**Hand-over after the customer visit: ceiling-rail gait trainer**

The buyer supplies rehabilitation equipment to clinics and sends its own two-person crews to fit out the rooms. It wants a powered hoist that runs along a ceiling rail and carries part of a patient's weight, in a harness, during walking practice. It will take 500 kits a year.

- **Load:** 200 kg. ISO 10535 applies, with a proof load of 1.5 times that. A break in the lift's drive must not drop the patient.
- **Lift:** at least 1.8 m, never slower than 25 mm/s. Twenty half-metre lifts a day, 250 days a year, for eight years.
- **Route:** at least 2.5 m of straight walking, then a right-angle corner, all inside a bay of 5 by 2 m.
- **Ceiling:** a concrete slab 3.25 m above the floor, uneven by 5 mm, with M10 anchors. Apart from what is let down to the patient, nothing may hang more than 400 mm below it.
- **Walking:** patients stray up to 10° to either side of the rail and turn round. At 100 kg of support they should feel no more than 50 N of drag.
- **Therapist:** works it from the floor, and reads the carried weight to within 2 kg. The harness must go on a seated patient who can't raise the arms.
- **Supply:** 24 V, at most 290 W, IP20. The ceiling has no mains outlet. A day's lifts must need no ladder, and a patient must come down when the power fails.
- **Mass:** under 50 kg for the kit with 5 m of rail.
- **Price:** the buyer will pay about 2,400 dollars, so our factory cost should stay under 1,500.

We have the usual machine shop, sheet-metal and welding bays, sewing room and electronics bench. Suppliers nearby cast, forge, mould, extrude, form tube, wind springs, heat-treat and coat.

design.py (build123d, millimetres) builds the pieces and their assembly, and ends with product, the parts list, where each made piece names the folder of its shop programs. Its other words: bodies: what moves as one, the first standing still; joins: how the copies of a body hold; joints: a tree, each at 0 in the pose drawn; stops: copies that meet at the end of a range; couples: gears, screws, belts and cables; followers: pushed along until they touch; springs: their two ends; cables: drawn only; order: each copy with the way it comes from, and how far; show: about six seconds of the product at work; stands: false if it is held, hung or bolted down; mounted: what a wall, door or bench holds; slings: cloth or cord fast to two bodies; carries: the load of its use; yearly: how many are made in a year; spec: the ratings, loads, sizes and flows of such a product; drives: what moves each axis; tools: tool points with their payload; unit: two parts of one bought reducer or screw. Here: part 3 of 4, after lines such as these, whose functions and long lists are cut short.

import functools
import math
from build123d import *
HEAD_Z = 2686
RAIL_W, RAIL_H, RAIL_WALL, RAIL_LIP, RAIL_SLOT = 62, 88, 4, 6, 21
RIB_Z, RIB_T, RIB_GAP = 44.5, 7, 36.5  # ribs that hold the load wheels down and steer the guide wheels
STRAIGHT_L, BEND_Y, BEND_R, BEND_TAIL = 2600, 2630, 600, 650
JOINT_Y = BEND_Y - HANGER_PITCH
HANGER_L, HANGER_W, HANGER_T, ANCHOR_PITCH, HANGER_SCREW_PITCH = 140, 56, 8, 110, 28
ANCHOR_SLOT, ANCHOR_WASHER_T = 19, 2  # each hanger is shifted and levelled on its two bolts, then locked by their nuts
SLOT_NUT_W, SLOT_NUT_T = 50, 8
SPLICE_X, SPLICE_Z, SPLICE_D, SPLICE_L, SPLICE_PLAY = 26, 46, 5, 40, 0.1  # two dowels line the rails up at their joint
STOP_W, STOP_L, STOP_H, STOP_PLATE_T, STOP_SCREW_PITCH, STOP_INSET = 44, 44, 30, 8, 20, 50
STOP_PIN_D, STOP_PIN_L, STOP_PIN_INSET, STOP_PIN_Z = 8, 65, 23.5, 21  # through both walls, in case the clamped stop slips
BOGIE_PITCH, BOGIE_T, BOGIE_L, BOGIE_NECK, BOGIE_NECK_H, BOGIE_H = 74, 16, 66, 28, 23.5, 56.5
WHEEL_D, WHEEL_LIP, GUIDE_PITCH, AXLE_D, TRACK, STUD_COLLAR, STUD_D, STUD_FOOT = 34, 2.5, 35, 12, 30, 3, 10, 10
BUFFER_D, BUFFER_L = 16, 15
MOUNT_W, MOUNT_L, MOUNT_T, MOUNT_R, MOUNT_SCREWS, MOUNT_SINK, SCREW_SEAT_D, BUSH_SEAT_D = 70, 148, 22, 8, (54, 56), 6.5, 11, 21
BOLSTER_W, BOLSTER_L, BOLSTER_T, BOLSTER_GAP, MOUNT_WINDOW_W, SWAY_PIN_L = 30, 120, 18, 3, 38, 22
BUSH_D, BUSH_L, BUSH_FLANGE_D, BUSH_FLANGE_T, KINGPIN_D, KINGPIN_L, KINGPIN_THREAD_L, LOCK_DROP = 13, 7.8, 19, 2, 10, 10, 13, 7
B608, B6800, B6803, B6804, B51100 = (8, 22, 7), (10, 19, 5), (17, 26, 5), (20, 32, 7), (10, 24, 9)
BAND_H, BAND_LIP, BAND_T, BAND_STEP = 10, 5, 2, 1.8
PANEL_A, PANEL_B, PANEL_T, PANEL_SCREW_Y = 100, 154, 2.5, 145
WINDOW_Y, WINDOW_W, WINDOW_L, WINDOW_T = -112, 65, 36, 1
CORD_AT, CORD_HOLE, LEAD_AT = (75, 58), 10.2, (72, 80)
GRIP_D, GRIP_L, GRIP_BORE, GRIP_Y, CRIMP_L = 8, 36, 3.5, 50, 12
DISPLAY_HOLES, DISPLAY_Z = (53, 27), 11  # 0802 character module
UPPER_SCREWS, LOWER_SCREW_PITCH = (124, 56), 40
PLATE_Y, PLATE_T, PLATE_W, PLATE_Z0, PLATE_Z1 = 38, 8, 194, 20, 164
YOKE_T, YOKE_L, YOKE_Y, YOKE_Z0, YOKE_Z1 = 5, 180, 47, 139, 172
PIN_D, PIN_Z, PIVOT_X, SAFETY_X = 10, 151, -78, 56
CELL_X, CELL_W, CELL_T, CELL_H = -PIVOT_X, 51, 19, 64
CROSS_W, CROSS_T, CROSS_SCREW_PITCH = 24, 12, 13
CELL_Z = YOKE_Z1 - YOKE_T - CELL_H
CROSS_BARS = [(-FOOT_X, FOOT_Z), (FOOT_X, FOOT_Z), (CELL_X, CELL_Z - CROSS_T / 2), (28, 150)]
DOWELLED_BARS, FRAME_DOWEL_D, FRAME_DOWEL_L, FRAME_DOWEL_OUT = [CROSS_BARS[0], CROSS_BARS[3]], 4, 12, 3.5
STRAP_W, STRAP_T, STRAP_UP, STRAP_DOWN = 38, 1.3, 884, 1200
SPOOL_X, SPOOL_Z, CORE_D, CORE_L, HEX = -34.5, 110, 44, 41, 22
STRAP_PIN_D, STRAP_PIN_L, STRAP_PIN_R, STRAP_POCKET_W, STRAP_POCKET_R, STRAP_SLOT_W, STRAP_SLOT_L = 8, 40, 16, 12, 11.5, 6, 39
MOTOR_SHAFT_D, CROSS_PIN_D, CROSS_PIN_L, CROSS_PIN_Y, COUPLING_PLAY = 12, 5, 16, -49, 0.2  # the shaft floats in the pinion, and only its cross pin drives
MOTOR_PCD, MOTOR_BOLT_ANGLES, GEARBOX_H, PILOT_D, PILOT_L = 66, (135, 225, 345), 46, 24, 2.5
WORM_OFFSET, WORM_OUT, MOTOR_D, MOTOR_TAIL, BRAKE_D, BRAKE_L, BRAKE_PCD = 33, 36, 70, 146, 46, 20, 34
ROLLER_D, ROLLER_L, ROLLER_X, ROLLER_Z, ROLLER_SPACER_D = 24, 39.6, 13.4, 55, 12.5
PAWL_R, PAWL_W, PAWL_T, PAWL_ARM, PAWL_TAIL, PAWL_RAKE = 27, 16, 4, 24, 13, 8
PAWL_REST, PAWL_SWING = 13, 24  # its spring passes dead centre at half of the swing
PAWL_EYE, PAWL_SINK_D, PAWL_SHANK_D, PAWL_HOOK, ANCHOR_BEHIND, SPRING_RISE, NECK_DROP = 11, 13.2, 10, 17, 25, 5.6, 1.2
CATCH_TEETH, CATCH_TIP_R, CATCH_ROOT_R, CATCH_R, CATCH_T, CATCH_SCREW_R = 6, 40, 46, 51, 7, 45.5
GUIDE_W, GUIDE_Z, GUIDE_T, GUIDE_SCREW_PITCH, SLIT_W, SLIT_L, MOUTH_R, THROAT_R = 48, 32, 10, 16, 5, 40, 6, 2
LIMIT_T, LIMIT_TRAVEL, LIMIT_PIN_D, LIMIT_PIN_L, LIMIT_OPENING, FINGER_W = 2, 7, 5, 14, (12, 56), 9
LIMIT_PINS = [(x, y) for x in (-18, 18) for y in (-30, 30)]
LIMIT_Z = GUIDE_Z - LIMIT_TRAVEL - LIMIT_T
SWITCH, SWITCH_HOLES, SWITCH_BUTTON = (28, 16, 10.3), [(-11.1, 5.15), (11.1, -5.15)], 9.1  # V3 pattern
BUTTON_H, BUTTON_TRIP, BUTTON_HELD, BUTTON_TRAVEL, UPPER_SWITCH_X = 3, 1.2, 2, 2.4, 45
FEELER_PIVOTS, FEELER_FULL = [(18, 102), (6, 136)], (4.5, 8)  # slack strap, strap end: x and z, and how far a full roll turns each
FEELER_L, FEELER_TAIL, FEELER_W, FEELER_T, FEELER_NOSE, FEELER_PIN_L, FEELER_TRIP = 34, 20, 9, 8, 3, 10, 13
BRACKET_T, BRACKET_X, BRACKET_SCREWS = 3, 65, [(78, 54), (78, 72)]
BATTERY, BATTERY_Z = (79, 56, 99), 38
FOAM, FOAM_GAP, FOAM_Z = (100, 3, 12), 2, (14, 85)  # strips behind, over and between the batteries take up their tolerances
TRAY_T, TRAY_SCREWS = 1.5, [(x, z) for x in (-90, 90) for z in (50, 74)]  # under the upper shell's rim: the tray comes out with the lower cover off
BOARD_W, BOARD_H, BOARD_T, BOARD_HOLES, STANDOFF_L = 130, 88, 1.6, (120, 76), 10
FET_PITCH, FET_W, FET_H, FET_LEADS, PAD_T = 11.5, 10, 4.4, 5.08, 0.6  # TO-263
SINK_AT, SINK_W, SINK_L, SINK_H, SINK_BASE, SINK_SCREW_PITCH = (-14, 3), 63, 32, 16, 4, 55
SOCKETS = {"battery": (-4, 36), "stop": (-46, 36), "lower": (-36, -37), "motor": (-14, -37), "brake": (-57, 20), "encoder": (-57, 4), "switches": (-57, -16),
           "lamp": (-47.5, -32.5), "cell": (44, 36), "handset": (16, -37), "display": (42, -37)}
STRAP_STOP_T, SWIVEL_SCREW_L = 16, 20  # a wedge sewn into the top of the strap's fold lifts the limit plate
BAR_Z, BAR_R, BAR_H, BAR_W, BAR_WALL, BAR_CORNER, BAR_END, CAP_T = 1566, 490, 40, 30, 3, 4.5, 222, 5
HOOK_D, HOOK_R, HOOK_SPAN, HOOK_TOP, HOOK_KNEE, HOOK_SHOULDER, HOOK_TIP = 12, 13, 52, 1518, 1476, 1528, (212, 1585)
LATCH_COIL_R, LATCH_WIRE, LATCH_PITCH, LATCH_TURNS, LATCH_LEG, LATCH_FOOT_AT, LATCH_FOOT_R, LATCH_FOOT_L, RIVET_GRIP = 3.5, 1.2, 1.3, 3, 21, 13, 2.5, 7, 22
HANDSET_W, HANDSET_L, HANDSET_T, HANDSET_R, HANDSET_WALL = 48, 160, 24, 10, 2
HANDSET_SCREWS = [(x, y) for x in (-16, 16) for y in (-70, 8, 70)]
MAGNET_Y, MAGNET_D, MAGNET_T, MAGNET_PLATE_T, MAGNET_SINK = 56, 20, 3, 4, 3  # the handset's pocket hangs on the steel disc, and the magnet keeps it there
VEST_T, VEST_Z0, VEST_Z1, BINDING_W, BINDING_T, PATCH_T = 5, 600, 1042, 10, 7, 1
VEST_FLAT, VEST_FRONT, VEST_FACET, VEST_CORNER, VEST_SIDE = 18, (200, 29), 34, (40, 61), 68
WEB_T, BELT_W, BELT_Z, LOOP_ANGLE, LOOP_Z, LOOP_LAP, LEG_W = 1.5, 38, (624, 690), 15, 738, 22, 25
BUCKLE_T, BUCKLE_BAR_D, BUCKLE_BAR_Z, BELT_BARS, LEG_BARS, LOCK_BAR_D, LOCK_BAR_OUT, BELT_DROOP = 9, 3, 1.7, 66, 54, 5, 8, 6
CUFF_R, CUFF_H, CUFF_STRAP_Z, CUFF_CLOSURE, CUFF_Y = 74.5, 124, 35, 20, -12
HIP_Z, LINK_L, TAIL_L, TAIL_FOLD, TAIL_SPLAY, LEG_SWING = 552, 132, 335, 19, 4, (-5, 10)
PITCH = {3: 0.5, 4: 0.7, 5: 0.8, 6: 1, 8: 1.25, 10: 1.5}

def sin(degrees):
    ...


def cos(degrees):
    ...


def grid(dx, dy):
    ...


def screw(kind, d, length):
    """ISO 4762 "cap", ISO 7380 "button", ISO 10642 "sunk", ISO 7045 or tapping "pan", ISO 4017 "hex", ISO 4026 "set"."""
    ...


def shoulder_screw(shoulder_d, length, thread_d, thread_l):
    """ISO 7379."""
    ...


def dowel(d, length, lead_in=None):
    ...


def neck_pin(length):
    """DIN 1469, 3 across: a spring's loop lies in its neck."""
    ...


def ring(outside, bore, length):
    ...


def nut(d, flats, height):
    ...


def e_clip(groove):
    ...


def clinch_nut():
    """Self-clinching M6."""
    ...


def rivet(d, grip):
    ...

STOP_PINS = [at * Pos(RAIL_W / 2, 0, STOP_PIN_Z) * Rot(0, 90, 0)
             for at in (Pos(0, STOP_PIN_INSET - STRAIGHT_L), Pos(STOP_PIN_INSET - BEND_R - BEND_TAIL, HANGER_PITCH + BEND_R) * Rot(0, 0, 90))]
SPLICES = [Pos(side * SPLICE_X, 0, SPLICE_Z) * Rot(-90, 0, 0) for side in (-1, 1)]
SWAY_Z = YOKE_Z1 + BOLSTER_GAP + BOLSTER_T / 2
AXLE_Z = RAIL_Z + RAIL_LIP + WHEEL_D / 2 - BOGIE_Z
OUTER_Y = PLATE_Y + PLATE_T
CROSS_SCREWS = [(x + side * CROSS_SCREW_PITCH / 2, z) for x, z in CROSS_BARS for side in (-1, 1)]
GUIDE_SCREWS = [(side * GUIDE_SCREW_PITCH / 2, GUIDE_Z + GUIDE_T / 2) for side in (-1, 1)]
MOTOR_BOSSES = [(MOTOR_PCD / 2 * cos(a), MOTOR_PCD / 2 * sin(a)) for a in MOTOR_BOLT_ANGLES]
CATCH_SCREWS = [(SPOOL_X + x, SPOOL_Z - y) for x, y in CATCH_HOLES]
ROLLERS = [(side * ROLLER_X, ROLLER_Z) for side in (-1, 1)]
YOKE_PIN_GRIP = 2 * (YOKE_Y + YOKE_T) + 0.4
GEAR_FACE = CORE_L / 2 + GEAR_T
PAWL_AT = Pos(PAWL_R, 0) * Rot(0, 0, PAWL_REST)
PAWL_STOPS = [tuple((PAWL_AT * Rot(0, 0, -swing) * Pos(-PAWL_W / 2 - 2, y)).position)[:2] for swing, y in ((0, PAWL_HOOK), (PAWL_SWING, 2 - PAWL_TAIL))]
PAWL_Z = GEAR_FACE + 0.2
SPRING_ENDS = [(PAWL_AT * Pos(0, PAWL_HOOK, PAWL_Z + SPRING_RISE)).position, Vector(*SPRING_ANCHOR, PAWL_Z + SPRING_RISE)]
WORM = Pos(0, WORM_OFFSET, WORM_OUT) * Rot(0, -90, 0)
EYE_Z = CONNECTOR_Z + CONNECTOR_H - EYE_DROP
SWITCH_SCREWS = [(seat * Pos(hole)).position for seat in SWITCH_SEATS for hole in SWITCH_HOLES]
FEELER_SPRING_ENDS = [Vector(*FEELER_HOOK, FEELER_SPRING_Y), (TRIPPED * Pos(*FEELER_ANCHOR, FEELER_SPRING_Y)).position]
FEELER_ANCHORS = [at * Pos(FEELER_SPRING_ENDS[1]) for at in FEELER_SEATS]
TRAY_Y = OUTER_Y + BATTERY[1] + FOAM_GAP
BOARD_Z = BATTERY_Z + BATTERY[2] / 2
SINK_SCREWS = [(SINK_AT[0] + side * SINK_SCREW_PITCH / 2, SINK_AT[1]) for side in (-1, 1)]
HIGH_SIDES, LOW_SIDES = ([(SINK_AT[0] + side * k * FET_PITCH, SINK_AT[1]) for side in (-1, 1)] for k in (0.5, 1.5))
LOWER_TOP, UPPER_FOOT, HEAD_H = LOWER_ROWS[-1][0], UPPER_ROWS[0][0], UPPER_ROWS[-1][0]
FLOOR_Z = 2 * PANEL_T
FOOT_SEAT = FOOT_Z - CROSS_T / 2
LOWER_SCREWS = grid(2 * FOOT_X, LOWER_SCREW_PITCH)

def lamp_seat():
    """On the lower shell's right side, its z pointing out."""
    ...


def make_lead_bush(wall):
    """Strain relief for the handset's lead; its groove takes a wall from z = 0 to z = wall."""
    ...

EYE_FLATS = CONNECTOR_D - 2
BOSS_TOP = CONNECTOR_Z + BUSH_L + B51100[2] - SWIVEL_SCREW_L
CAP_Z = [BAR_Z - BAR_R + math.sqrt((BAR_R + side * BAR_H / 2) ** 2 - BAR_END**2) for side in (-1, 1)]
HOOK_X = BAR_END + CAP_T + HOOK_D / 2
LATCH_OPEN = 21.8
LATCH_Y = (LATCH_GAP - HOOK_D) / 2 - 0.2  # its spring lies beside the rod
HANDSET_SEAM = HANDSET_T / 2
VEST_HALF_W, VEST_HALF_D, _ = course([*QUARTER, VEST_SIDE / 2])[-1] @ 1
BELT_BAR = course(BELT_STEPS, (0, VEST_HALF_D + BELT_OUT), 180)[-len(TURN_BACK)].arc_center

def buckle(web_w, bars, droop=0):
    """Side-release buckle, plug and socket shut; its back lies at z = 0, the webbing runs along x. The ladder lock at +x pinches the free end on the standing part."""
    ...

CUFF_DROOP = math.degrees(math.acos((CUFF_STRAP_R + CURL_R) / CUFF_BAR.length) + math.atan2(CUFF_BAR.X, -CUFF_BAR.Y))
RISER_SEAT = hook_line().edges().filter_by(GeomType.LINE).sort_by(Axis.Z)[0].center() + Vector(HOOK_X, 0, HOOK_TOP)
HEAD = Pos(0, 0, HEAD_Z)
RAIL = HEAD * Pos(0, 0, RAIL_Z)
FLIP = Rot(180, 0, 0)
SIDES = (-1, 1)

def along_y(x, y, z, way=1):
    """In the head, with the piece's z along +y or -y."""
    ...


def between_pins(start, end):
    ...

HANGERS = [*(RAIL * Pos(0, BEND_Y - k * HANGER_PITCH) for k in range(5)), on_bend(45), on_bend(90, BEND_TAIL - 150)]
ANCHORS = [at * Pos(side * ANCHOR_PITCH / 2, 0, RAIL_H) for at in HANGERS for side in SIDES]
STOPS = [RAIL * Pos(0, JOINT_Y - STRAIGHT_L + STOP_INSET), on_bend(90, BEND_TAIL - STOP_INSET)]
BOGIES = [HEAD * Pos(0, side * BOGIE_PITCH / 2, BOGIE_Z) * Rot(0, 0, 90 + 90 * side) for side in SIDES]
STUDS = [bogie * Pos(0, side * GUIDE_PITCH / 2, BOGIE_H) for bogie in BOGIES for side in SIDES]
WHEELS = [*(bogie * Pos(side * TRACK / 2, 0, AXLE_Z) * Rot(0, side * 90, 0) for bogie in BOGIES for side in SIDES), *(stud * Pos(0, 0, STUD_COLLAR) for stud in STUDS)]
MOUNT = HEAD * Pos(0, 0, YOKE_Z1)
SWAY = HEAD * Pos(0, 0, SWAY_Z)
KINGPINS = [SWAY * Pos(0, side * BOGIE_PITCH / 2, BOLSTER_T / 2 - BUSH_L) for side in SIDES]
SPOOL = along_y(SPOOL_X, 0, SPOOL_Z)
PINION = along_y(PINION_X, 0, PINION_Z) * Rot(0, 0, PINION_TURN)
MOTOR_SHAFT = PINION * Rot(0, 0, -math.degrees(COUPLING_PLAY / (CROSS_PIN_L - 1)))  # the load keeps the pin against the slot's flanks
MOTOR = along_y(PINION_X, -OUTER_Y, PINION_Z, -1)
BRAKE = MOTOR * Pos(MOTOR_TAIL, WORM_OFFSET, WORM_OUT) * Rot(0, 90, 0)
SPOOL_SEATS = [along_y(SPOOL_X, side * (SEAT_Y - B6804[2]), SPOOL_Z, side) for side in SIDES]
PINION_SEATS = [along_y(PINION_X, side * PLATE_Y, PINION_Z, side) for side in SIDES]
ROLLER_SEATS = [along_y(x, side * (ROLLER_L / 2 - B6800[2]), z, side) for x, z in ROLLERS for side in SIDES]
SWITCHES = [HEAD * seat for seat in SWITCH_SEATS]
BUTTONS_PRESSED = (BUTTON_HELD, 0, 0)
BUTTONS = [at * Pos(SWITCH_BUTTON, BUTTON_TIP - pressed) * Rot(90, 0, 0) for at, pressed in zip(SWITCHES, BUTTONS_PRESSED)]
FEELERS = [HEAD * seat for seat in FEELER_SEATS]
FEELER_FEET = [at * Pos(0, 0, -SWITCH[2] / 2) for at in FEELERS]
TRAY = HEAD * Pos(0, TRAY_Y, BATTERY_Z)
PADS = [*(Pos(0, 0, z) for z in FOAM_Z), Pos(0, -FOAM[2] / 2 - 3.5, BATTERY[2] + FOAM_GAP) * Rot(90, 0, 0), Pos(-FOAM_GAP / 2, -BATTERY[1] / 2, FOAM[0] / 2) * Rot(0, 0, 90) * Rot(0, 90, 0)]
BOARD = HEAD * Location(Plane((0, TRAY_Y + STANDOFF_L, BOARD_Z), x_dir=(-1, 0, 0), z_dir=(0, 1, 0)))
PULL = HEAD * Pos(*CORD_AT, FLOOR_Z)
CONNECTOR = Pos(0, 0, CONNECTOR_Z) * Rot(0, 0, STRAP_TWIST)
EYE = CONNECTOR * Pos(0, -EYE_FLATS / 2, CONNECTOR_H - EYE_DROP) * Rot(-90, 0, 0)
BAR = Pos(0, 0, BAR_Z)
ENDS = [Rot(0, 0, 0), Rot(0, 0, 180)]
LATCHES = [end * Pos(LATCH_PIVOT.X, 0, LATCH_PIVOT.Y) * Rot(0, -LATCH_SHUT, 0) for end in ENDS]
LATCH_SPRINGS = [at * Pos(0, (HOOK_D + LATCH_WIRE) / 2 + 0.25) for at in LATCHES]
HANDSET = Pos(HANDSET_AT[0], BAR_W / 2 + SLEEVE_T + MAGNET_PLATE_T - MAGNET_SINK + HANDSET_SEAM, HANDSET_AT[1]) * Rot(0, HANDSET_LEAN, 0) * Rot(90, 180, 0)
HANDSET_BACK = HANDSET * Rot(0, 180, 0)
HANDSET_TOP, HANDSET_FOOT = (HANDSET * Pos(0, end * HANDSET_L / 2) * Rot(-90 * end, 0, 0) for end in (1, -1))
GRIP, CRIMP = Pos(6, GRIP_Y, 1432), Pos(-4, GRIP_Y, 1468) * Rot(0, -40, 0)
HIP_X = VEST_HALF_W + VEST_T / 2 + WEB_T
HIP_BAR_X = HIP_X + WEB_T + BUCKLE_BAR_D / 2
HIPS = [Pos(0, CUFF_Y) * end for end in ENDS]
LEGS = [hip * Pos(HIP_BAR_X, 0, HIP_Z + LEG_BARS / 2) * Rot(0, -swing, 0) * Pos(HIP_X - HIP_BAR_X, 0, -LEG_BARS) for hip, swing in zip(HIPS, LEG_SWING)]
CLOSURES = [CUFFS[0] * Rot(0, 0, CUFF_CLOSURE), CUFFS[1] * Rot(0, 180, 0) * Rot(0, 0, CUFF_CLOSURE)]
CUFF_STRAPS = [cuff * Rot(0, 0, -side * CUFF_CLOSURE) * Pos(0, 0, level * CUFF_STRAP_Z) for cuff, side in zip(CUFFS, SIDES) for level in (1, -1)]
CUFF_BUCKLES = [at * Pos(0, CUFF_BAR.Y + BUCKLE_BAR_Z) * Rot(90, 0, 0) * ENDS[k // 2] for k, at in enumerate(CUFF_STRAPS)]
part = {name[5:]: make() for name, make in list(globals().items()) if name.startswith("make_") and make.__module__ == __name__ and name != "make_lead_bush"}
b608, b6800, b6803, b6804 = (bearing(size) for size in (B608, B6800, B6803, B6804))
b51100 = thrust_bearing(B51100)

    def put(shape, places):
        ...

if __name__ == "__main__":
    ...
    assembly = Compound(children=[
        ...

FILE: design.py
        *put(dowel(SPLICE_D, SPLICE_L), [RAIL * Pos(0, JOINT_Y - SPLICE_L / 2) * at for at in SPLICES]),  # Splice pin
        *put(part["rail_hanger"], [at * Pos(0, 0, RAIL_H) for at in HANGERS]),  # Rail hanger
        *put(part["slot_nut"], [at * Pos(0, 0, RAIL_H - RAIL_LIP - SLOT_NUT_T) for at in HANGERS]),  # Slot nut
        *put(screw("sunk", 8, 25), [at * Pos(0, side * HANGER_SCREW_PITCH / 2, RAIL_H + HANGER_T) for at in HANGERS for side in SIDES]),  # Hanger screw
        *put(screw("hex", 10, 80), [at * Pos(0, 0, -ANCHOR_WASHER_T) * FLIP for at in ANCHORS]),  # Ceiling bolt
        *put(ring(20, 10.5, ANCHOR_WASHER_T), [at * FLIP for at in ANCHORS]),  # Ceiling washer
        *put(nut(10, 16, 8.4), [at * Pos(0, 0, HANGER_T) for at in ANCHORS]),  # Ceiling nut
        *put(part["end_stop"], [at * Pos(0, 0, RAIL_LIP) for at in STOPS]),  # End stop
        *put(part["stop_plate"], [at * Pos(0, 0, -STOP_PLATE_T) for at in STOPS]),  # Stop plate
        *put(screw("cap", 8, 30), [at * Pos(0, side * STOP_SCREW_PITCH / 2, -STOP_PLATE_T) * FLIP for at in STOPS for side in SIDES]),  # Stop screw
        *put(dowel(STOP_PIN_D, STOP_PIN_L), [RAIL * Pos(0, JOINT_Y) * at * Pos(0, 0, (STOP_PIN_L - RAIL_W) / 2) * FLIP for at in STOP_PINS]),  # Stop pin

        *put(part["bogie"], BOGIES),  # Bogie
        *put(part["wheel_axle"], [at * Pos(0, 0, AXLE_Z) * Rot(0, 90, 0) for at in BOGIES]),  # Wheel axle
        *put(part["guide_stud"], STUDS),  # Guide stud
        *put(part["wheel"], WHEELS),  # Wheel
        *put(b608[0], WHEELS),  # Wheel bearing inner
        *put(b608[1], WHEELS),  # Wheel bearing outer
        *put(e_clip(6), [at * Pos(0, 0, B608[2]) for at in WHEELS]),  # Wheel clip
        *put(ring(24, AXLE_D + 0.2, 3), [at * Pos(0, 0, (BOGIE_T - TRACK) / 2) for at in WHEELS[:4]]),  # Wheel washer
        *put(part["buffer"], [at * Pos(0, -BOGIE_L / 2, AXLE_Z) * Rot(90, 0, 0) for at in BOGIES]),  # Buffer
        SWAY * part["bolster"],  # Bolster-1
        MOUNT * part["mounting_plate"],  # Mounting plate-1
        *put(dowel(KINGPIN_D, SWAY_PIN_L), [along_y(0, side * MOUNT_L / 2, SWAY_Z, -side) for side in SIDES]),  # Sway pin
        *put(part["swivel_bush"], [*KINGPINS, CONNECTOR, *(along_y(0, side * BOLSTER_L / 2, SWAY_Z, -side) for side in SIDES)]),  # Swivel bush
        *put(shoulder_screw(KINGPIN_D, KINGPIN_L, 8, KINGPIN_THREAD_L), [at * Pos(0, 0, -BUSH_FLANGE_T) * FLIP for at in KINGPINS]),  # Kingpin
        *put(screw("set", 4, 10), [at * Pos(0, -BOGIE_NECK / 2, LOCK_DROP) * Rot(90, 0, 0) for at in BOGIES]),  # Bogie lock screw
        *put(screw("cap", 6, 25), [MOUNT * Pos(x, y, MOUNT_T - MOUNT_SINK) for x, y in grid(*MOUNT_SCREWS)]),  # Mounting screw

        MOUNT * part["yoke"],  # Yoke-1
        *put(clinch_nut(), [MOUNT * Pos(x, y, -YOKE_T) * FLIP for x, y in grid(*MOUNT_SCREWS)]),  # Yoke nut
        *put(part["yoke_pin"], [along_y(x, 0, PIN_Z) for x in (PIVOT_X, SAFETY_X)]),  # Yoke pin
        *put(e_clip(8), [along_y(x, side * YOKE_PIN_GRIP / 2, PIN_Z, side) * Rot(0, 0, 90 * side) for x in (PIVOT_X, SAFETY_X) for side in SIDES]),  # Yoke clip
        HEAD * Pos(CELL_X, 0, CELL_Z) * part["load_cell"],  # Load cell-1
        MOUNT * Pos(CELL_X, 0) * screw("button", 8, 16),  # Cell top screw-1
        HEAD * Pos(CELL_X, 0, CELL_Z - CROSS_T) * FLIP * screw("cap", 8, 25),  # Cell foot screw-1
        along_y(0, -PLATE_Y, 0, -1) * part["motor_plate"],  # Motor plate-1
        along_y(0, PLATE_Y, 0, -1) * part["battery_plate"],  # Battery plate-1
        *put(part["cross_bar"], [HEAD * Pos(x, 0, z) for x, z in CROSS_BARS]),  # Cross bar
        *put(dowel(FRAME_DOWEL_D, FRAME_DOWEL_L), [along_y(x, side * (PLATE_Y + FRAME_DOWEL_OUT), z, -side) for side in SIDES for x, z in DOWELLED_BARS]),  # Frame dowel
        *put(screw("sunk", 5, 16), [along_y(x, side * OUTER_Y, z, side) for side in SIDES for x, z in CROSS_SCREWS]),  # Frame screw

        MOTOR * part["gear_motor"],  # Gear motor-1
        MOTOR_SHAFT * part["motor_shaft"],  # Motor shaft-1
        MOTOR * WORM * part["worm_shaft"],  # Worm shaft-1
        MOTOR_SHAFT * Pos(-CROSS_PIN_L / 2, 0, CROSS_PIN_Y) * Rot(0, 90, 0) * dowel(CROSS_PIN_D, CROSS_PIN_L),  # Drive pin-1

        *put(screw("cap", 5, 55), [MOTOR * Pos(x, y, GEARBOX_H) for x, y in MOTOR_BOSSES]),  # Motor screw
        BRAKE * part["brake"],  # Brake-1
        *put(screw("cap", 3, 25), [BRAKE * Pos(0, side * BRAKE_PCD / 2, BRAKE_L) for side in SIDES]),  # Brake screw
        PINION * part["pinion"],  # Pinion-1
        *put(b6803[0], PINION_SEATS),  # Pinion bearing inner
        *put(b6803[1], PINION_SEATS),  # Pinion bearing outer
        SPOOL * part["spool_shaft"],  # Spool shaft-1
        *put(part["spool_gear"], [SPOOL * Pos(0, 0, z) for z in (-GEAR_FACE, CORE_L / 2)]),  # Spool gear
        *put(part["gear_spacer"], [along_y(SPOOL_X, side * GEAR_FACE, SPOOL_Z, side) for side in SIDES]),  # Gear spacer
        SPOOL * Pos(-STRAP_PIN_R, 0, -STRAP_PIN_L / 2) * dowel(STRAP_PIN_D, STRAP_PIN_L),  # Strap pin-1
        *put(b6804[0], SPOOL_SEATS),  # Spool bearing inner
        *put(b6804[1], SPOOL_SEATS),  # Spool bearing outer
        SPOOL * PAWL_AT * Pos(0, 0, PAWL_Z) * part["pawl"],  # Pawl-1
        SPOOL * Pos(PAWL_R, 0, GEAR_FACE) * part["pawl_pivot"],  # Pawl pivot-1
        *put(dowel(4, 12), [SPOOL * Pos(x, y, GEAR_FACE - 8) for x, y in PAWL_STOPS]),  # Pawl stop
        SPOOL * Pos(SPRING_ENDS[0]) * Pos(0, 0, NECK_DROP - 6) * neck_pin(6),  # Pawl spring pin-1
        SPOOL * Pos(SPRING_ENDS[1]) * Pos(0, 0, NECK_DROP - 12) * neck_pin(12),  # Spring anchor-1
        SPOOL * between_pins(*SPRING_ENDS) * part["pawl_spring"],  # Pawl spring-1
        SPOOL * Pos(0, 0, PLATE_Y - CATCH_T) * part["catch"],  # Catch-1
        *put(screw("sunk", 6, 14), [along_y(x, OUTER_Y, z) for x, z in CATCH_SCREWS]),  # Catch screw
        SPOOL * part["strap_roll"],  # Strap roll-1
        Pos(0, 0, EYE_Z) * part["lift_strap"],  # Lift strap-1
        *put(part["roller"], [along_y(x, 0, z) for x, z in ROLLERS]),  # Roller
        *put(b6800[0], ROLLER_SEATS),  # Roller bearing inner
        *put(b6800[1], ROLLER_SEATS),  # Roller bearing outer
        *put(part["roller_spacer"], [at * Pos(0, 0, B6800[2]) for at in ROLLER_SEATS]),  # Roller spacer
        *put(part["roller_sleeve"], [along_y(x, B6800[2] - ROLLER_L / 2, z) for x, z in ROLLERS]),  # Roller sleeve
        *put(part["roller_axle"], [along_y(x, 0, z) for x, z in ROLLERS]),  # Roller axle
        *put(screw("sunk", 5, 16), [along_y(x, side * OUTER_Y, z, side) for side in SIDES for x, z in ROLLERS]),  # Roller screw

        HEAD * Pos(0, 0, GUIDE_Z) * part["strap_guide"],  # Strap guide-1
        *put(screw("sunk", 4, 16), [along_y(x, side * OUTER_Y, z, side) for side in SIDES for x, z in GUIDE_SCREWS]),  # Guide screw
        HEAD * Pos(0, 0, LIMIT_Z) * part["limit_plate"],  # Limit plate-1
        *put(shoulder_screw(LIMIT_PIN_D, LIMIT_PIN_L, 4, 8), [HEAD * Pos(x, y, LIMIT_Z) * FLIP for x, y in LIMIT_PINS]),  # Limit screw
        *put(part["limit_spring"], [HEAD * Pos(x, y, LIMIT_Z + LIMIT_T) for x, y in LIMIT_PINS]),  # Limit spring
        HEAD * part["switch_bracket"],  # Switch bracket-1
        *put(screw("sunk", 3, 12), [along_y(x, OUTER_Y, z) for x, z in BRACKET_SCREWS]),  # Bracket screw
        *put(part["limit_switch"], SWITCHES),  # Limit switch
        *put(dowel(3, 2 * BUTTON_H, 0.8), BUTTONS),  # Limit switch button
        *put(part["feeler"], FEELERS),  # Feeler
        *put(shoulder_screw(LIMIT_PIN_D, FEELER_PIN_L, 4, 8), [at * Pos(0, 0, FEELER_PIN_L) for at in FEELER_FEET]),  # Feeler screw
        *put(ring(10, 5.3, 1), FEELER_FEET),  # Feeler washer
        *put(nut(4, 7, 5), [at * Pos(0, 0, -BRACKET_T) * FLIP for at in FEELER_FEET]),  # Feeler nut
        *put(neck_pin(16), [at * Pos(FEELER_SPRING_ENDS[0]) * Pos(0, 0, NECK_DROP - 16) for at in FEELERS]),  # Feeler spring pin
        *put(neck_pin(20), [HEAD * at * Pos(0, 0, NECK_DROP - 20) for at in FEELER_ANCHORS]),  # Feeler anchor
        *put(part["feeler_spring"], [at * between_pins(*FEELER_SPRING_ENDS) for at in FEELERS]),  # Feeler spring
        *put(screw("pan", 3, 14), [along_y(at.X, -SWITCH[2] / 2, at.Z, -1) for at in SWITCH_SCREWS]),  # Switch screw

        *put(part["battery"], [TRAY * Pos(side * (BATTERY[0] + FOAM_GAP) / 2, -BATTERY[1] / 2 - FOAM_GAP) for side in SIDES]),  # Battery
        TRAY * part["battery_tray"],  # Battery tray-1
        *put(part["battery_pad"], [TRAY * at for at in PADS]),  # Battery pad
        *put(screw("button", 4, 8), [along_y(x, OUTER_Y + TRAY_T, z) for x, z in TRAY_SCREWS]),  # Tray screw
        *put(ring(4.2, 3, STANDOFF_L), [BOARD * Pos(x, y, -STANDOFF_L) for x, y in grid(*BOARD_HOLES)]),  # Standoff
        BOARD * part["controller"],  # Controller-1
        *put(screw("pan", 3, 6), [BOARD * Pos(x, y, BOARD_T) for x, y in grid(*BOARD_HOLES)]),  # Board screw
        *put(part["transistor"], [BOARD * Pos(x, y, BOARD_T) for x, y in HIGH_SIDES]),  # High transistor
        *put(part["transistor"], [BOARD * Pos(x, y, BOARD_T) for x, y in LOW_SIDES]),  # Low transistor
        BOARD * Pos(*SINK_AT, BOARD_T + FET_H) * part["thermal_pad"],  # Thermal pad-1
        BOARD * Pos(*SINK_AT, BOARD_T + FET_H + PAD_T) * part["heat_sink"],  # Heat sink-1
        *put(ring(6, 3.2, FET_H + PAD_T), [BOARD * Pos(x, y, BOARD_T) for x, y in SINK_SCREWS]),  # Sink spacer
        *put(screw("pan", 3, 12), [BOARD * Pos(at) * FLIP for at in SINK_SCREWS]),  # Sink screw

        HEAD * part["upper_shell"],  # Upper shell-1
        HEAD * Pos(0, 0, LOWER_TOP + BAND_H / 2) * part["band"],  # Band-1
        HEAD * part["lower_shell"],  # Lower shell-1
        HEAD * lamp_seat() * part["lamp"],  # Lamp-1
        *put(screw("button", 4, 8), [MOUNT * Pos(x, y, PANEL_T) for x, y in grid(*UPPER_SCREWS)]),  # Upper shell screw
        *put(screw("button", 4, 12), [HEAD * Pos(x, y, FOOT_SEAT - PANEL_T) * FLIP for x, y in LOWER_SCREWS]),  # Lower shell screw
        HEAD * part["underside"],  # Underside-1
        *put(screw("pan", 2.9, 9.5), [HEAD * Pos(0, side * PANEL_SCREW_Y) * FLIP for side in SIDES]),  # Underside screw
        HEAD * Pos(0, WINDOW_Y) * part["window"],  # Window-1
        HEAD * Pos(0, WINDOW_Y, DISPLAY_Z) * part["display"],  # Display-1
        *put(screw("pan", 2.2, 6.5), [HEAD * Pos(x, WINDOW_Y + y, DISPLAY_Z + BOARD_T) for x, y in grid(*DISPLAY_HOLES)]),  # Display screw
        PULL * part["pull_switch"],  # Stop switch-1
        PULL * Pos(0, 0, -FLOOR_Z - 6) * dowel(4, 20),  # Stop switch plunger-1
        PULL * Pos(0, 0, -FLOOR_Z) * FLIP * nut(10, 13, 3),  # Stop switch nut-1
        HEAD * Pos(LEAD_AT) * make_lead_bush(PANEL_T),  # Head lead bush-1
        GRIP * part["cord_grip"],  # Cord grip-1
        CRIMP * ring(GRIP_D, GRIP_BORE, CRIMP_L),  # Cord crimp-1

        CONNECTOR * part["connector"],  # Connector-1
        CONNECTOR * Pos(0, 0, BUSH_L) * b51100[0],  # Swivel bearing lower-1
        CONNECTOR * Pos(0, 0, BUSH_L) * b51100[1],  # Swivel bearing upper-1
        Pos(0, 0, BOSS_TOP + SWIVEL_SCREW_L) * shoulder_screw(KINGPIN_D, SWIVEL_SCREW_L, 8, KINGPIN_THREAD_L),  # Swivel screw-1
        EYE * part["eye_pin"],  # Eye pin-1
        EYE * Pos(0, 0, EYE_FLATS + 0.2) * Rot(0, 0, 90) * e_clip(8),  # Eye pin clip-1
        BAR * part["bar_tube"],  # Bar tube-1
        BAR * part["bar_boss"],  # Bar boss-1
        BAR * Pos(0, 0, BAR_H / 2) * part["bar_collar"],  # Bar collar-1
        Pos(0, -8, BOSS_TOP - LOCK_DROP) * Rot(90, 0, 0) * screw("set", 4, 4),  # Kingpin lock screw-1
        *put(part["bar_cap"], [end * Pos(BAR_END, 0, sum(CAP_Z) / 2) * Rot(0, 90, 0) for end in ENDS]),  # Bar cap
        *put(part["hook"], [end * Pos(HOOK_X, 0, HOOK_TOP) for end in ENDS]),  # Hook
        *put(part["latch"], [at * Pos(0, LATCH_Y) for at in LATCHES]),  # Latch
        *put(part["latch_spring"], LATCH_SPRINGS),  # Latch spring
        *put(ring(5, 3.2, 6.5), [at * Pos(0, HOOK_D / 2) * Rot(-90, 0, 0) for at in LATCHES]),  # Latch sleeve
        *put(rivet(3, RIVET_GRIP), [at * Pos(0, LATCH_Y - RIVET_GRIP / 2) * Rot(90, 0, 0) for at in LATCHES]),  # Latch rivet
        *put(part["sleeve_half"], [end * BAR for end in ENDS]),  # Sleeve half

        HANDSET * part["handset_front"],  # Handset front-1
        HANDSET_BACK * part["handset_back"],  # Handset back-1
        HANDSET * Pos(0, 0, -BOARD_T) * part["handset_board"],  # Handset board-1
        HANDSET * Pos(0, 0, HANDSET_SEAM - HANDSET_WALL) * part["keypad"],  # Keypad-1
        *put(screw("pan", 2.2, 9.5), [HANDSET_BACK * Pos(x, y, BOARD_T + HANDSET_WALL) for x, y in HANDSET_SCREWS]),  # Handset screw
        HANDSET_BACK * Pos(0, MAGNET_Y, HANDSET_SEAM - MAGNET_SINK - MAGNET_T) * dowel(MAGNET_D, MAGNET_T, 0.2),  # Handset magnet-1
        HANDSET_BACK * Pos(0, MAGNET_Y, HANDSET_SEAM - MAGNET_SINK) * dowel(MAGNET_D, MAGNET_PLATE_T, 0.2),  # Magnet plate-1
        HANDSET_FOOT * part["charging_socket"],  # Charging socket-1
        HANDSET_FOOT * Pos(0, 0, -HANDSET_WALL - 0.2) * FLIP * nut(8, 11, 2),  # Socket nut-1
        HANDSET_TOP * FLIP * make_lead_bush(HANDSET_WALL + 0.2),  # Handset lead bush-1

        *put(part["riser"], [end * Pos(RISER_SEAT) for end in ENDS]),  # Riser
        *put(part["vest"], ENDS),  # Vest
        *put(part["vest_strap"], ENDS),  # Vest strap
        *put(part["left_vest_strap"], ENDS),  # Left vest strap
        *put(part["neck_binding"], ENDS),  # Neck binding
        *put(part["hem_binding"], ENDS),  # Hem binding
        Pos() * part["chest_patch"],  # Chest patch-1
        Pos(0, 0, BELT_Z[0] + BELT_W / 2) * part["waist_patch"],  # Waist patch-1
        *put(part["belt"], [Pos(0, 0, z) for z in BELT_Z]),  # Belt
        *put(buckle(BELT_W, BELT_BARS, BELT_DROOP), [Pos(0, BELT_BAR.Y + BUCKLE_BAR_Z, z) * Rot(90, 0, 180) for z in BELT_Z]),  # Belt buckle
        *put(part["belt_loop"], [Pos(side * VEST_FLAT, VEST_FRONT[0] - VEST_HALF_D, LOOP_Z) * Rot(0, 0, side * LOOP_ANGLE - 90) * Pos(VEST_FRONT[0] + VEST_T / 2, 0) for side in SIDES]),  # Belt loop
        *put(part["link"], [hip * Pos(HIP_X, 0, HIP_Z + LEG_BARS / 2 + LINK_L) for hip in HIPS]),  # Link
        *put(part["cuff"], CLOSURES),  # Cuff
        *put(part["cuff_binding"], CLOSURES),  # Cuff binding
        *put(part["cuff_strap"], CUFF_STRAPS[:2]),  # Cuff strap
        CUFF_STRAPS[2] * part["left_cuff_strap"],  # Left cuff strap-1
        *put(buckle(LEG_W, LEG_BARS, CUFF_DROOP), CUFF_BUCKLES),  # Cuff buckle
        *put(buckle(LEG_W, LEG_BARS), [leg * Pos(HIP_BAR_X - HIP_X - BUCKLE_BAR_Z, 0, LEG_BARS / 2) * Rot(0, 90, 0) for leg in LEGS]),  # Leg buckle
        *put(part["tail"], [leg * Pos(0, 0, -LINK_L - 2 * CUFF_STRAP_Z) * FLIP for leg in LEGS]),  # Tail
        CUFF_STRAPS[3] * part["plumb_tail"],  # Plumb tail-1
    ])


# ---------------------------------------------------------------- product

def n(piece, *numbers):
    """Copies by number; n("Wheel", 1, ..., 4) gives a run."""
    run = range(numbers[0], numbers[2] + 1) if ... in numbers else numbers
    return [f"{piece}-{k}" for k in run]


def made(material, finish, **more):
    return {"material": material, "finish": finish, **more}


def bought(name, finish=None, **more):
    return {"bought": name, **({"finish": finish} if finish else {}), **more}


def thread(d, start, end, male=False, pitch=None):
    return {"male": male, "d": d, "pitch": pitch or PITCH[d], "from": list(start), "to": list(end)}


def spot(place, x=0, y=0, z=0):
    return list((place * Pos(x, y, z)).position)


def facing(place):
    return list(place.z_axis.direction)


def lead(d, finish, *points):
    """A cable through (body, point) pairs; bare points lie in the head and count from its underside."""
    points = [(p[0], Vector(p[1])) if isinstance(p[0], str) else ("head", Vector(p) + Vector(0, 0, HEAD_Z)) for p in points]
    chords = [(b[1] - a[1]).normalized() for a, b in zip(points, points[1:])]
    ways = [chords[0], *((a + b).normalized() for a, b in zip(chords, chords[1:])), chords[-1]]
    return {"d": d, "finish": finish, "through": [[body, list(at), list(way)] for (body, at), way in zip(points, ways)]}


def plug(socket, out, aside=0):
    """A point so far out from a socket of the controller."""
    x, y = SOCKETS[socket]
    return -x - aside, TRAY_Y + STANDOFF_L + BOARD_T + out, BOARD_Z + y


ALU, STEEL, S355, SHEET, SHAFT = "aluminium 6061-T6", "mild steel S235", "structural steel S355", "steel DC01", "alloy steel 42CrMo4"
COVER, ACETAL, STAINLESS = "PC-ABS V0", "acetal (POM)", "stainless steel 304"
WHITE, PAINT, ZINC, WEBBING, YELLOW = "#f4f3ef plastic", "#f2f1ec paint", "zinc steel", "#26282b fabric", "#f0d616 fabric"
GEAR_MOTOR = "motor 24 V 220 W with worm gearbox 56:1, 22.5 N m at 47 rpm, Hall encoder and hand-winding socket"
LIMIT_SWITCH, STOP_SWITCH = "V3 microswitch 5 A with pin plunger, 0.5 N", "pull-cord switch 24 V 20 A, latching stop, second contact shut while pulled right down"

PIECES = {
    "Straight rail": made("aluminium 6063-T6", PAINT), "Curved rail": made("aluminium 6063-T6", PAINT),
    "Rail hanger": made(S355, PAINT), "Slot nut": made(STEEL, ZINC), "End stop": made(ALU, "aluminium"), "Stop plate": made(STEEL, PAINT),
    "Hanger screw": bought("ISO10642 M8x25"), "Stop screw": bought("ISO4762 M8x30"), "Splice pin": bought("ISO2338 5x40"),
    "Ceiling bolt": bought("ISO4017 M10x80"), "Ceiling washer": bought("ISO7089 M10"), "Ceiling nut": bought("ISO4032 M10"),

    "Bogie": made("aluminium 7075-T6", "aluminium"), "Wheel axle": made(SHAFT, "blackened steel"), "Guide stud": made(SHAFT, "blackened steel"),
    "Wheel": made(ACETAL, "white plastic"), "Mounting plate": made(ALU, "aluminium"), "Swivel bush": made("phosphor bronze", "bronze"),
    "Wheel bearing inner": bought("BEARING 608"), "Wheel bearing outer": bought("BEARING 608"), "Wheel clip": bought("DIN6799 6"),
    "Buffer": bought("rubber buffer 16 x 15 with M5 stud", "black rubber", material="rubber", grams=6, threads=[thread(5, (0, 0, 0), (0, 0, -8), True)]),
    **{name: bought(f"shoulder screw ISO 7379 10 x {length} M8", "blackened steel", material="steel", threads=[thread(8, (0, 0, -length), (0, 0, -length - KINGPIN_THREAD_L), True)])
       for name, length in (("Kingpin", KINGPIN_L), ("Swivel screw", SWIVEL_SCREW_L))},
    "Bolster": made("aluminium 7075-T6", "aluminium"), "Sway pin": bought("ISO2338 10x22"),
    "Mounting screw": bought("ISO4762 M6x25"), "Bogie lock screw": bought("ISO4026 M4x10"), "Wheel washer": bought("nylon washer 12.2 x 24 x 3", "white plastic", material="PA6"),

    "Yoke": made(S355, ZINC), "Yoke pin": made(SHAFT, "blackened steel"), "Motor plate": made(ALU, "aluminium"), "Battery plate": made(ALU, "aluminium"),
    "Cross bar": made(ALU, "aluminium"), "Yoke nut": bought("CLINCH M6"), "Yoke clip": bought("DIN6799 8"), "Frame screw": bought("ISO10642 M5x16"),
    "Load cell": bought("S-beam load cell 250 kg 2 mV/V, M8", "steel", material="steel", grams=380, threads=[thread(8, (0, 0, 0), (0, 0, 15)), thread(8, (0, 0, CELL_H), (0, 0, CELL_H - 15))]),
    "Cell top screw": bought("ISO7380 M8x16"), "Cell foot screw": bought("ISO4762 M8x25"), "Frame dowel": bought("ISO2338 4x12"),

    "Gear motor": bought(GEAR_MOTOR, "dark grey paint", grams=2000, threads=[thread(3, *[(MOTOR_TAIL - deep, WORM_OFFSET + side * BRAKE_PCD / 2, WORM_OUT) for deep in (0, 8)]) for side in SIDES]),
    "Motor shaft": bought(GEAR_MOTOR, "steel", material="steel"), "Worm shaft": bought(GEAR_MOTOR, "steel", material="steel"), "Motor screw": bought("ISO4762 M5x55"),
    "Brake": bought("spring-applied brake 24 V 8 W 1 N m", "steel", grams=210), "Brake screw": bought("ISO4762 M3x25"),
    "Pinion": made(SHAFT, "blackened steel"), "Spool shaft": made("steel C45", "blackened steel"), "Spool gear": made(SHAFT, "blackened steel"), "Gear spacer": made(ALU, "aluminium"),
    "Pinion bearing inner": bought("BEARING 6803"), "Pinion bearing outer": bought("BEARING 6803"),
    "Spool bearing inner": bought("BEARING 6804"), "Spool bearing outer": bought("BEARING 6804"), "Strap pin": bought("ISO2338 8x40"),
    "Pawl": made("wear steel 450 HB", "blackened steel"), "Pawl pivot": made(SHAFT, "blackened steel"), "Pawl spring": made("spring steel", "steel"),
    **{name: bought(f"grooved pin ISO 8740 {size}", "steel", material="steel") for name, size in (("Pawl stop", "4 x 12"), ("Stop pin", "8 x 65"), ("Drive pin", "5 x 16"))},
    **{name: bought(f"grooved pin with neck DIN 1469 {size}", "steel", material="steel")
       for name, size in (("Pawl spring pin", "3 x 6"), ("Spring anchor", "3 x 12"), ("Feeler spring pin", "3 x 16"), ("Feeler anchor", "3 x 20"))},
    "Catch": made(SHAFT, "blackened steel"), "Catch screw": bought("ISO10642 M6x14"),
    "Strap roll": bought("polyester webbing tape 38 x 1.3, 20 kN, wound length", WEBBING, material="webbing", grams=70),
    "Lift strap": bought("polyester webbing tape 38 x 1.3, 20 kN, paid-out length", WEBBING, material="webbing", grams=61),
    "Roller": made(ACETAL, "white plastic"), "Roller spacer": made(ALU, "aluminium"), "Roller sleeve": made(ALU, "aluminium"), "Roller axle": made("hardened shaft steel", "steel"),
    "Roller screw": bought("ISO10642 M5x16"),
    "Roller bearing inner": bought("BEARING 6800"), "Roller bearing outer": bought("BEARING 6800"),

    "Strap guide": made(ALU, "black anodised aluminium"), "Limit plate": made("aluminium 5052-H32", "black anodised aluminium"), "Limit spring": made("spring steel", "steel"), "Switch bracket": made(SHEET, ZINC),
    "Guide screw": bought("ISO10642 M4x16"), "Bracket screw": bought("ISO10642 M3x12"), "Switch screw": bought("ISO7045 M3x14"),
    **{name: bought(f"shoulder screw 5 x {length} M4", "blackened steel", material="steel", grams=4, threads=[thread(4, (0, 0, -length), (0, 0, -length - 8), True)])
       for name, length in (("Limit screw", LIMIT_PIN_L), ("Feeler screw", FEELER_PIN_L))},
    "Limit switch": bought(LIMIT_SWITCH, "black plastic", grams=6), "Limit switch button": bought(LIMIT_SWITCH, "red plastic", material="PA6"),
    "Feeler": made(ACETAL, "black plastic"), "Feeler spring": made("spring steel", "steel"), "Feeler washer": bought("ISO7089 M5"), "Feeler nut": bought("ISO10511 M4"),

    "Battery": bought("sealed lead-acid battery 12 V 2.9 Ah", "dark grey plastic", grams=1150), "Battery tray": made(SHEET, ZINC),
    "Battery pad": bought("self-adhesive foam strip 100 x 12 x 3", "black rubber", material="foam"),
    "Tray screw": bought("ISO7380 M4x8"), "Standoff": bought("STANDOFF M3x10"), "Controller": made("FR4", "green"), "Board screw": bought("ISO7045 M3x6"),
    "High transistor": bought("IRF4905S P-channel MOSFET 55 V", "black plastic", grams=1.5), "Low transistor": bought("IRLZ44NS N-channel MOSFET 55 V", "black plastic", grams=1.5),
    "Thermal pad": bought("self-adhesive thermal pad 46 x 10 x 0.6", "grey rubber", material="silicone"),
    "Heat sink": made("aluminium 6063-T6", "black anodised aluminium"), "Sink spacer": bought("nylon spacer 6 x 3.2 x 5", "white plastic", material="PA6"), "Sink screw": bought("ISO7045 M3x12"),

    "Upper shell": made(COVER, WHITE), "Lower shell": made(COVER, WHITE), "Band": made(COVER, "#27303f plastic"), "Underside": made(COVER, "#616b7a plastic"),
    "Window": made("acrylic", "clear"), "Upper shell screw": bought("ISO7380 M4x8"), "Lower shell screw": bought("ISO7380 M4x12"), "Underside screw": bought("TAPPING 2.9x9.5"),
    "Display": bought("0802 character display 5 V with I2C port", "#9aa0a8 plastic", grams=18), "Display screw": bought("TAPPING 2.2x6.5"),
    "Stop switch": bought(STOP_SWITCH, "black plastic", grams=14, threads=[thread(10, (0, 0, 0), (0, 0, -FLOOR_Z - 4), True, 1)]),
    "Stop switch plunger": bought(STOP_SWITCH, "red plastic", material="PA6"),
    "Stop switch nut": bought("panel nut M10x1", "black plastic", material="PA6", threads=[thread(10, (0, 0, 0), (0, 0, 3), pitch=1)]),
    "Head lead bush": bought("strain relief grommet 4 x 7 x 2.5", "white rubber", material="rubber"), "Cord grip": made(ACETAL, "#f0b016 plastic"),
    "Cord crimp": bought("cord end crimp for 3 mm cord", "#f0b016 plastic", material="PA6"), "Lamp": bought("push-in LED indicator 12 mm 5 V 0.05 W", "#c9ced4 plastic", grams=4),

    "Connector": made(STAINLESS, "stainless steel"), "Eye pin": made(STAINLESS, "stainless steel"), "Eye pin clip": bought("DIN6799 8"),
    "Bar tube": made(S355, PAINT), "Bar boss": made(S355, PAINT), "Bar collar": made(S355, PAINT), "Bar cap": made(S355, PAINT),
    **{f"Swivel bearing {half}": bought("thrust ball bearing 51100, 10 x 24 x 9", "steel", material="steel") for half in ("lower", "upper")},
    "Hook": made(SHAFT, PAINT), "Latch": made(STAINLESS, "stainless steel"), "Latch rivet": bought("RIVET 3x22"), "Latch spring": made("spring steel", "steel"),
    "Latch sleeve": bought("nylon spacer 5 x 3.2 x 6.5", "white plastic", material="PA6"), "Kingpin lock screw": bought("ISO4026 M4x4"), "Sleeve half": made("rubber CR", "#34363b rubber"),

    "Handset front": made("ABS", WHITE), "Handset back": made("ABS", WHITE), "Handset board": made("FR4", "green"), "Keypad": made("silicone", "#616b7a rubber"),
    "Handset screw": bought("TAPPING 2.2x9.5"), "Handset magnet": bought("MAGNET 20x3"), "Charging socket": bought("JACK 5.5x2.1"),
    "Magnet plate": bought("self-adhesive steel disc 20 x 4", ZINC, material="steel"),
    "Socket nut": bought("panel nut M8x1", "steel", material="steel", threads=[thread(8, (0, 0, 0), (0, 0, 2), pitch=1)]),
    "Handset lead bush": bought("strain relief grommet 4 x 7 x 2.2", "white rubber", material="rubber"),

    "Vest": made("fabric", "#3d3d44 fabric"), "Chest patch": made("fabric", "#4f5670 fabric"), "Waist patch": made("fabric", "#4f5670 fabric"), "Cuff": made("fabric", "#38425a fabric"),
    **{name: made("fabric", WEBBING) for name in ("Riser", "Vest strap", "Left vest strap", "Belt", "Belt loop", "Link", "Tail", "Cuff strap", "Left cuff strap", "Plumb tail")},
    **{name: bought(f"padded binding tape 10, {length} m", YELLOW, material="webbing", grams=round(25 * length)) for name, length in (("Neck binding", 1.5), ("Hem binding", 0.45), ("Cuff binding", 1.05))},
    "Belt buckle": bought("side-release buckle 38 with ladder lock, 2.5 kN", "#303236 plastic", material=ACETAL),
    "Leg buckle": bought("side-release buckle 25 with ladder lock, 2 kN", "#45484d plastic", material=ACETAL),
    "Cuff buckle": bought("contoured side-release buckle 25 with ladder lock, 2 kN", "#45484d plastic", material=ACETAL),
}
PIECES = {name: piece if "bought" in piece else {"folder": name.lower().replace(" ", "_"), **piece} for name, piece in PIECES.items()}

HANDSET_COPIES = ["Handset front-1", "Handset back-1", "Handset board-1", "Keypad-1", *n("Handset screw", 1, ..., 6), "Handset magnet-1", "Charging socket-1", "Socket nut-1", "Handset lead bush-1"]
VEST_STRAPS = ["Vest strap-1", "Left vest strap-1", "Vest strap-2", "Left vest strap-2"]
THIGH_STRAPS = [*n("Cuff strap", 1, 2), "Left cuff strap-1", "Plumb tail-1"]
HARNESS = [*(copy for piece in ("Riser", "Vest", "Neck binding", "Hem binding", "Belt", "Belt buckle", "Belt loop", "Link", "Leg buckle", "Tail", "Cuff", "Cuff binding") for copy in n(piece, 1, 2)),
           "Chest patch-1", "Waist patch-1", *VEST_STRAPS, *THIGH_STRAPS, *n("Cuff buckle", 1, ..., 4)]
TRANSISTORS = [*n("High transistor", 1, 2), *n("Low transistor", 1, 2)]
BOGIE_NAMES = ("front bogie", "rear bogie")
FEELER_NAMES, BUTTON_NAMES = ("slack feeler", "end feeler"), ("upper button", "slack button", "end button")
BOGIE_WHEELS = [(1, 2, 5, 6), (3, 4, 7, 8)]

BODIES = {
    "rail": ["Straight rail-1", "Curved rail-1"],
    "trolley": ["Bolster-1", *n("Swivel bush", 1, 2, 4, 5)],
    "head": ["Mounting plate-1", *n("Sway pin", 1, 2), *n("Mounting screw", 1, ..., 4), "Yoke-1", *n("Yoke nut", 1, ..., 4), *n("Yoke pin", 1, 2), *n("Yoke clip", 1, ..., 4),
             "Load cell-1", "Cell top screw-1", "Cell foot screw-1", "Motor plate-1", "Battery plate-1", *n("Cross bar", 1, ..., 4), *n("Frame dowel", 1, ..., 4), *n("Frame screw", 1, ..., 16),
             "Gear motor-1", *n("Motor screw", 1, 2, 3), "Brake-1", *n("Brake screw", 1, 2), *n("Pinion bearing outer", 1, 2), *n("Spool bearing outer", 1, 2), "Catch-1", *n("Catch screw", 1, ..., 6),
             "Lift strap-1", *n("Roller bearing inner", 1, ..., 4), *n("Roller spacer", 1, ..., 4), *n("Roller sleeve", 1, 2), *n("Roller axle", 1, 2), *n("Roller screw", 1, ..., 4),
             "Strap guide-1", *n("Guide screw", 1, ..., 4),
             *n("Limit screw", 1, ..., 4), *n("Limit spring", 1, ..., 4), "Switch bracket-1", *n("Bracket screw", 1, 2), *n("Limit switch", 1, 2, 3), *n("Switch screw", 1, ..., 6),
             *(copy for piece in ("screw", "washer", "nut", "anchor", "spring") for copy in n(f"Feeler {piece}", 1, 2)),
             *n("Battery", 1, 2), *n("Battery pad", 1, ..., 4), "Battery tray-1", *n("Tray screw", 1, ..., 4), *n("Standoff", 1, ..., 4), "Controller-1", *n("Board screw", 1, ..., 4), *TRANSISTORS,
             "Thermal pad-1", "Heat sink-1", *n("Sink spacer", 1, 2), *n("Sink screw", 1, 2), "Upper shell-1", "Band-1", "Lower shell-1", *n("Upper shell screw", 1, ..., 4),
             *n("Lower shell screw", 1, ..., 4), "Underside-1", *n("Underside screw", 1, 2), "Window-1", "Display-1", *n("Display screw", 1, ..., 4),
             "Stop switch-1", "Stop switch nut-1", "Head lead bush-1", "Lamp-1"],
    **{name: [f"Bogie-{k}", f"Wheel axle-{k}", f"Buffer-{k}", f"Kingpin-{k}", f"Bogie lock screw-{k}", *n("Wheel washer", *wheels[:2]), *n("Guide stud", 2 * k - 1, 2 * k), *n("Wheel bearing inner", *wheels), *n("Wheel clip", *wheels)]
       for k, name, wheels in zip((1, 2), BOGIE_NAMES, BOGIE_WHEELS)},
    **{f"wheel {k}": [f"Wheel-{k}", f"Wheel bearing outer-{k}"] for k in range(1, 9)},
    "worm": ["Worm shaft-1"],
    "pinion": ["Pinion-1", "Motor shaft-1", "Drive pin-1", *n("Pinion bearing inner", 1, 2)],
    "spool": ["Spool shaft-1", *n("Spool gear", 1, 2), *n("Gear spacer", 1, 2), "Strap pin-1", *n("Spool bearing inner", 1, 2), "Strap roll-1",
              "Pawl pivot-1", *n("Pawl stop", 1, 2), "Spring anchor-1", "Pawl spring-1"],
    "pawl": ["Pawl-1", "Pawl spring pin-1"],
    **{f"roller {k}": [f"Roller-{k}", *n("Roller bearing outer", 2 * k - 1, 2 * k)] for k in (1, 2)},
    "limit plate": ["Limit plate-1"],
    **{name: [f"Limit switch button-{k}"] for k, name in enumerate(BUTTON_NAMES, 1)},
    **{name: [f"Feeler-{k}", f"Feeler spring pin-{k}"] for k, name in enumerate(FEELER_NAMES, 1)},
    "stop pull": ["Stop switch plunger-1", "Cord grip-1", "Cord crimp-1"],  # the grip hangs on the red cord, which pulls the plunger
    "connector": ["Connector-1", "Swivel bush-3", "Swivel bearing lower-1", "Eye pin-1", "Eye pin clip-1"],
    "bar": ["Bar tube-1", "Bar boss-1", "Bar collar-1", "Swivel screw-1", "Swivel bearing upper-1", "Kingpin lock screw-1", *n("Bar cap", 1, 2), *n("Hook", 1, 2), *n("Latch rivet", 1, 2),
            *n("Latch spring", 1, 2), *n("Latch sleeve", 1, 2), *n("Sleeve half", 1, 2), "Magnet plate-1", *HANDSET_COPIES, *HARNESS],
    **{f"latch {k}": [f"Latch-{k}"] for k in (1, 2)},
}


def joined(how, *pairs):
    """Pairs of copies; a list on either side pairs off with the other, or with its one copy."""
    lists = [[side if isinstance(side, list) else [side] for side in pair] for pair in pairs]
    return [[a[k * len(a) // count], b[k * len(b) // count], how] for a, b in lists for count in [max(len(a), len(b))] for k in range(count)]

JOINS = [
    *joined("press", (n("Wheel axle", 1, 2), n("Bogie", 1, 2)), (n("Guide stud", 1, ..., 4), n("Bogie", 1, 2)), (n("Wheel bearing outer", 1, ..., 8), n("Wheel", 1, ..., 8)),
            (n("Wheel bearing inner", 1, ..., 4), n("Wheel axle", 1, 2)), (n("Wheel bearing inner", 5, ..., 8), n("Guide stud", 1, ..., 4)),
            (n("Swivel bush", 1, 2, 4, 5), "Bolster-1"), ("Swivel bush-3", "Connector-1"), (n("Yoke nut", 1, ..., 4), "Yoke-1"), (n("Standoff", 1, ..., 4), "Battery tray-1"),
            (n("Sway pin", 1, 2), "Mounting plate-1"), (n("Splice pin", 1, 2), "Straight rail-1"), (n("Frame dowel", 1, ..., 4), n("Cross bar", 1, 4, 1, 4)), ("Lamp-1", "Lower shell-1"),
            (n("Spool gear", 1, 2), "Spool shaft-1"), (n("Spool bearing inner", 1, 2), "Spool shaft-1"), (n("Pinion bearing inner", 1, 2), "Pinion-1"), ("Drive pin-1", "Motor shaft-1"),
            (["Pawl pivot-1", *n("Pawl stop", 1, 2), "Spring anchor-1"], "Spool gear-2"), ("Pawl spring pin-1", "Pawl-1"), (n("Stop pin", 1, 2), ["Straight rail-1", "Curved rail-1"]),
            (n("Feeler spring pin", 1, 2), n("Feeler", 1, 2)), (n("Feeler anchor", 1, 2), "Switch bracket-1"),
            (n("Roller bearing outer", 1, ..., 4), n("Roller", 1, 2))),
    *joined("weld", (["Bar boss-1", "Bar collar-1", *n("Bar cap", 1, 2)], "Bar tube-1"), (n("Hook", 1, 2), n("Bar cap", 1, 2))),  # TIG fillets
    *joined("glue", ("Band-1", "Lower shell-1"), ("Window-1", "Underside-1"), (n("Sleeve half", 1, 2), "Bar tube-1"), ("Handset magnet-1", "Handset back-1"),
            ("Thermal pad-1", "Heat sink-1"), ("Magnet plate-1", "Sleeve half-2"), (n("Battery pad", 1, 2, 3), "Battery tray-1"), ("Battery pad-4", "Battery-1")),
    *joined("solder", (TRANSISTORS, "Controller-1")),
    *joined("magnet", ("Handset magnet-1", "Magnet plate-1")),
    *joined("linked", ("Strap roll-1", "Spool shaft-1"), ("Lift strap-1", "Strap guide-1")),  # the paid-out length hangs from the roll, and runs freely through the guide
    *joined("tie", ("Lift strap-1", "Eye pin-1"), (n("Belt", 1, 2), n("Belt buckle", 1, 2)), (n("Link", 1, 2), n("Leg buckle", 1, 2)), (n("Tail", 1, 2), n("Leg buckle", 1, 2)),
            (THIGH_STRAPS, n("Cuff buckle", 1, ..., 4))),  # no knots: each end goes round its pin or bar, and is sewn back or pinched by the ladder lock
    *joined("rests", (n("Riser", 1, 2), n("Hook", 1, 2))),
    *joined("sew", ([*n("Riser", 1, 2), "Chest patch-1", "Waist patch-1", *n("Belt loop", 1, 2)], "Vest-1"), ([*n("Riser", 1, 2), *n("Belt", 1, 2)], "Vest-2"),
            (VEST_STRAPS, n("Vest", 1, 2)), (VEST_STRAPS, n("Riser", 1, 2, 2, 1)), (VEST_STRAPS[:2], n("Belt loop", 2, 1)),
            (n("Neck binding", 1, 2), n("Vest", 1, 2)), (n("Hem binding", 1, 2), n("Vest", 1, 2)), (n("Link", 1, 2, 1, 2), n("Belt", 1, 2)),
            (n("Cuff binding", 1, 2), n("Cuff", 1, 2)), (THIGH_STRAPS, n("Cuff", 1, 2)), (THIGH_STRAPS, n("Tail", 1, 2))),
]

STRAP_PER_DEGREE = math.radians(-SPOOL_X)
TRAVEL = [JOINT_Y - STRAIGHT_L + STOP_INSET + STOP_L / 2 + (BOGIE_PITCH + BOGIE_L) / 2 + BUFFER_L, BEND_Y - (BOGIE_PITCH + GUIDE_PITCH) / 2 + math.sqrt(BEND_R * (RIB_GAP - WHEEL_D))]
BOGIE_SWING = math.degrees(math.asin((RIB_GAP - WHEEL_D) / GUIDE_PITCH))  # its play in the straight; the kingpin itself is free, and the bend asks 3.5 degrees
SWAY_SWING = math.degrees(math.asin((BOLSTER_T + 2 * BOLSTER_GAP) / math.hypot(BOLSTER_W, BOLSTER_T)) - math.atan2(BOLSTER_T, BOLSTER_W))
X, Y, Z = [1, 0, 0], [0, 1, 0], [0, 0, 1]


def joint(name, kind, on, place, axis=None, moves=None, **more):
    return {"name": name, "type": kind, "on": on, "moves": moves or name, "at": spot(place), "axis": axis or facing(place), **more}


JOINTS = [
    joint("travel", "slide", "rail", RAIL * Pos(0, 0, RAIL_LIP + WHEEL_D / 2), Y, "trolley", range=TRAVEL),
    joint("sway", "hinge", "trolley", SWAY, Y, "head", range=[-SWAY_SWING, SWAY_SWING], holds_by="load"),
    *(joint(name, "hinge", "trolley", place, range=[-BOGIE_SWING, BOGIE_SWING]) for name, place in zip(BOGIE_NAMES, BOGIES)),
    *(joint(f"wheel {k}", "hinge", name, WHEELS[k - 1]) for name, wheels in zip(BOGIE_NAMES, BOGIE_WHEELS) for k in wheels),
    joint("spool", "hinge", "head", SPOOL, range=[-STRAP_UP / STRAP_PER_DEGREE, STRAP_DOWN / STRAP_PER_DEGREE]),
    joint("pinion", "hinge", "head", PINION),
    joint("worm", "hinge", "head", MOTOR * WORM),
    joint("pawl", "hinge", "spool", SPOOL * Pos(PAWL_R, 0, PAWL_Z), range=[-PAWL_SWING, 0]),
    *(joint(f"roller {k}", "hinge", "head", along_y(x, 0, z)) for k, (x, z) in zip((1, 2), ROLLERS)),
    joint("limit plate", "slide", "head", HEAD * Pos(*LIMIT_PINS[0], LIMIT_Z), range=[0, LIMIT_TRAVEL]),
    *(joint(name, "slide", "head", place, range=[-pressed, BUTTON_TRAVEL - pressed]) for name, place, pressed in zip(BUTTON_NAMES, BUTTONS, BUTTONS_PRESSED)),
    *(joint(name, "hinge", "head", place, range=[-FEELER_TRIP - 3, full]) for name, place, full in zip(FEELER_NAMES, FEELERS, FEELER_FULL)),
    joint("stop pull", "slide", "head", PULL * FLIP, range=[0, 5], holds_by=["Stop switch-1", "Stop switch plunger-1"]),
    joint("lift", "cord", "head", HEAD * Pos(0, 0, GUIDE_Z + MOUTH_R), [0, 0, -1], "connector", range=[-STRAP_UP, STRAP_DOWN]),
    joint("swivel", "hinge", "connector", CONNECTOR, moves="bar"),
    *(joint(f"latch {k}", "hinge", "bar", place * Rot(90, 0, 0), range=[0, LATCH_OPEN]) for k, place in zip((1, 2), LATCHES)),
]

COIL_R, COIL_TURNS = 7, 60
COIL_LINE = Edge.make_spline([Vector(p) for p in ((*LEAD_AT, 2610), (60, 68, 2380), (36, 62, 2170), (16, 58, 2020))])
COIL = [("head", COIL_LINE @ (k / 4 / COIL_TURNS) + Vector(cos(90 * k), sin(90 * k)) * COIL_R) for k in range(4 * COIL_TURNS + 1)]
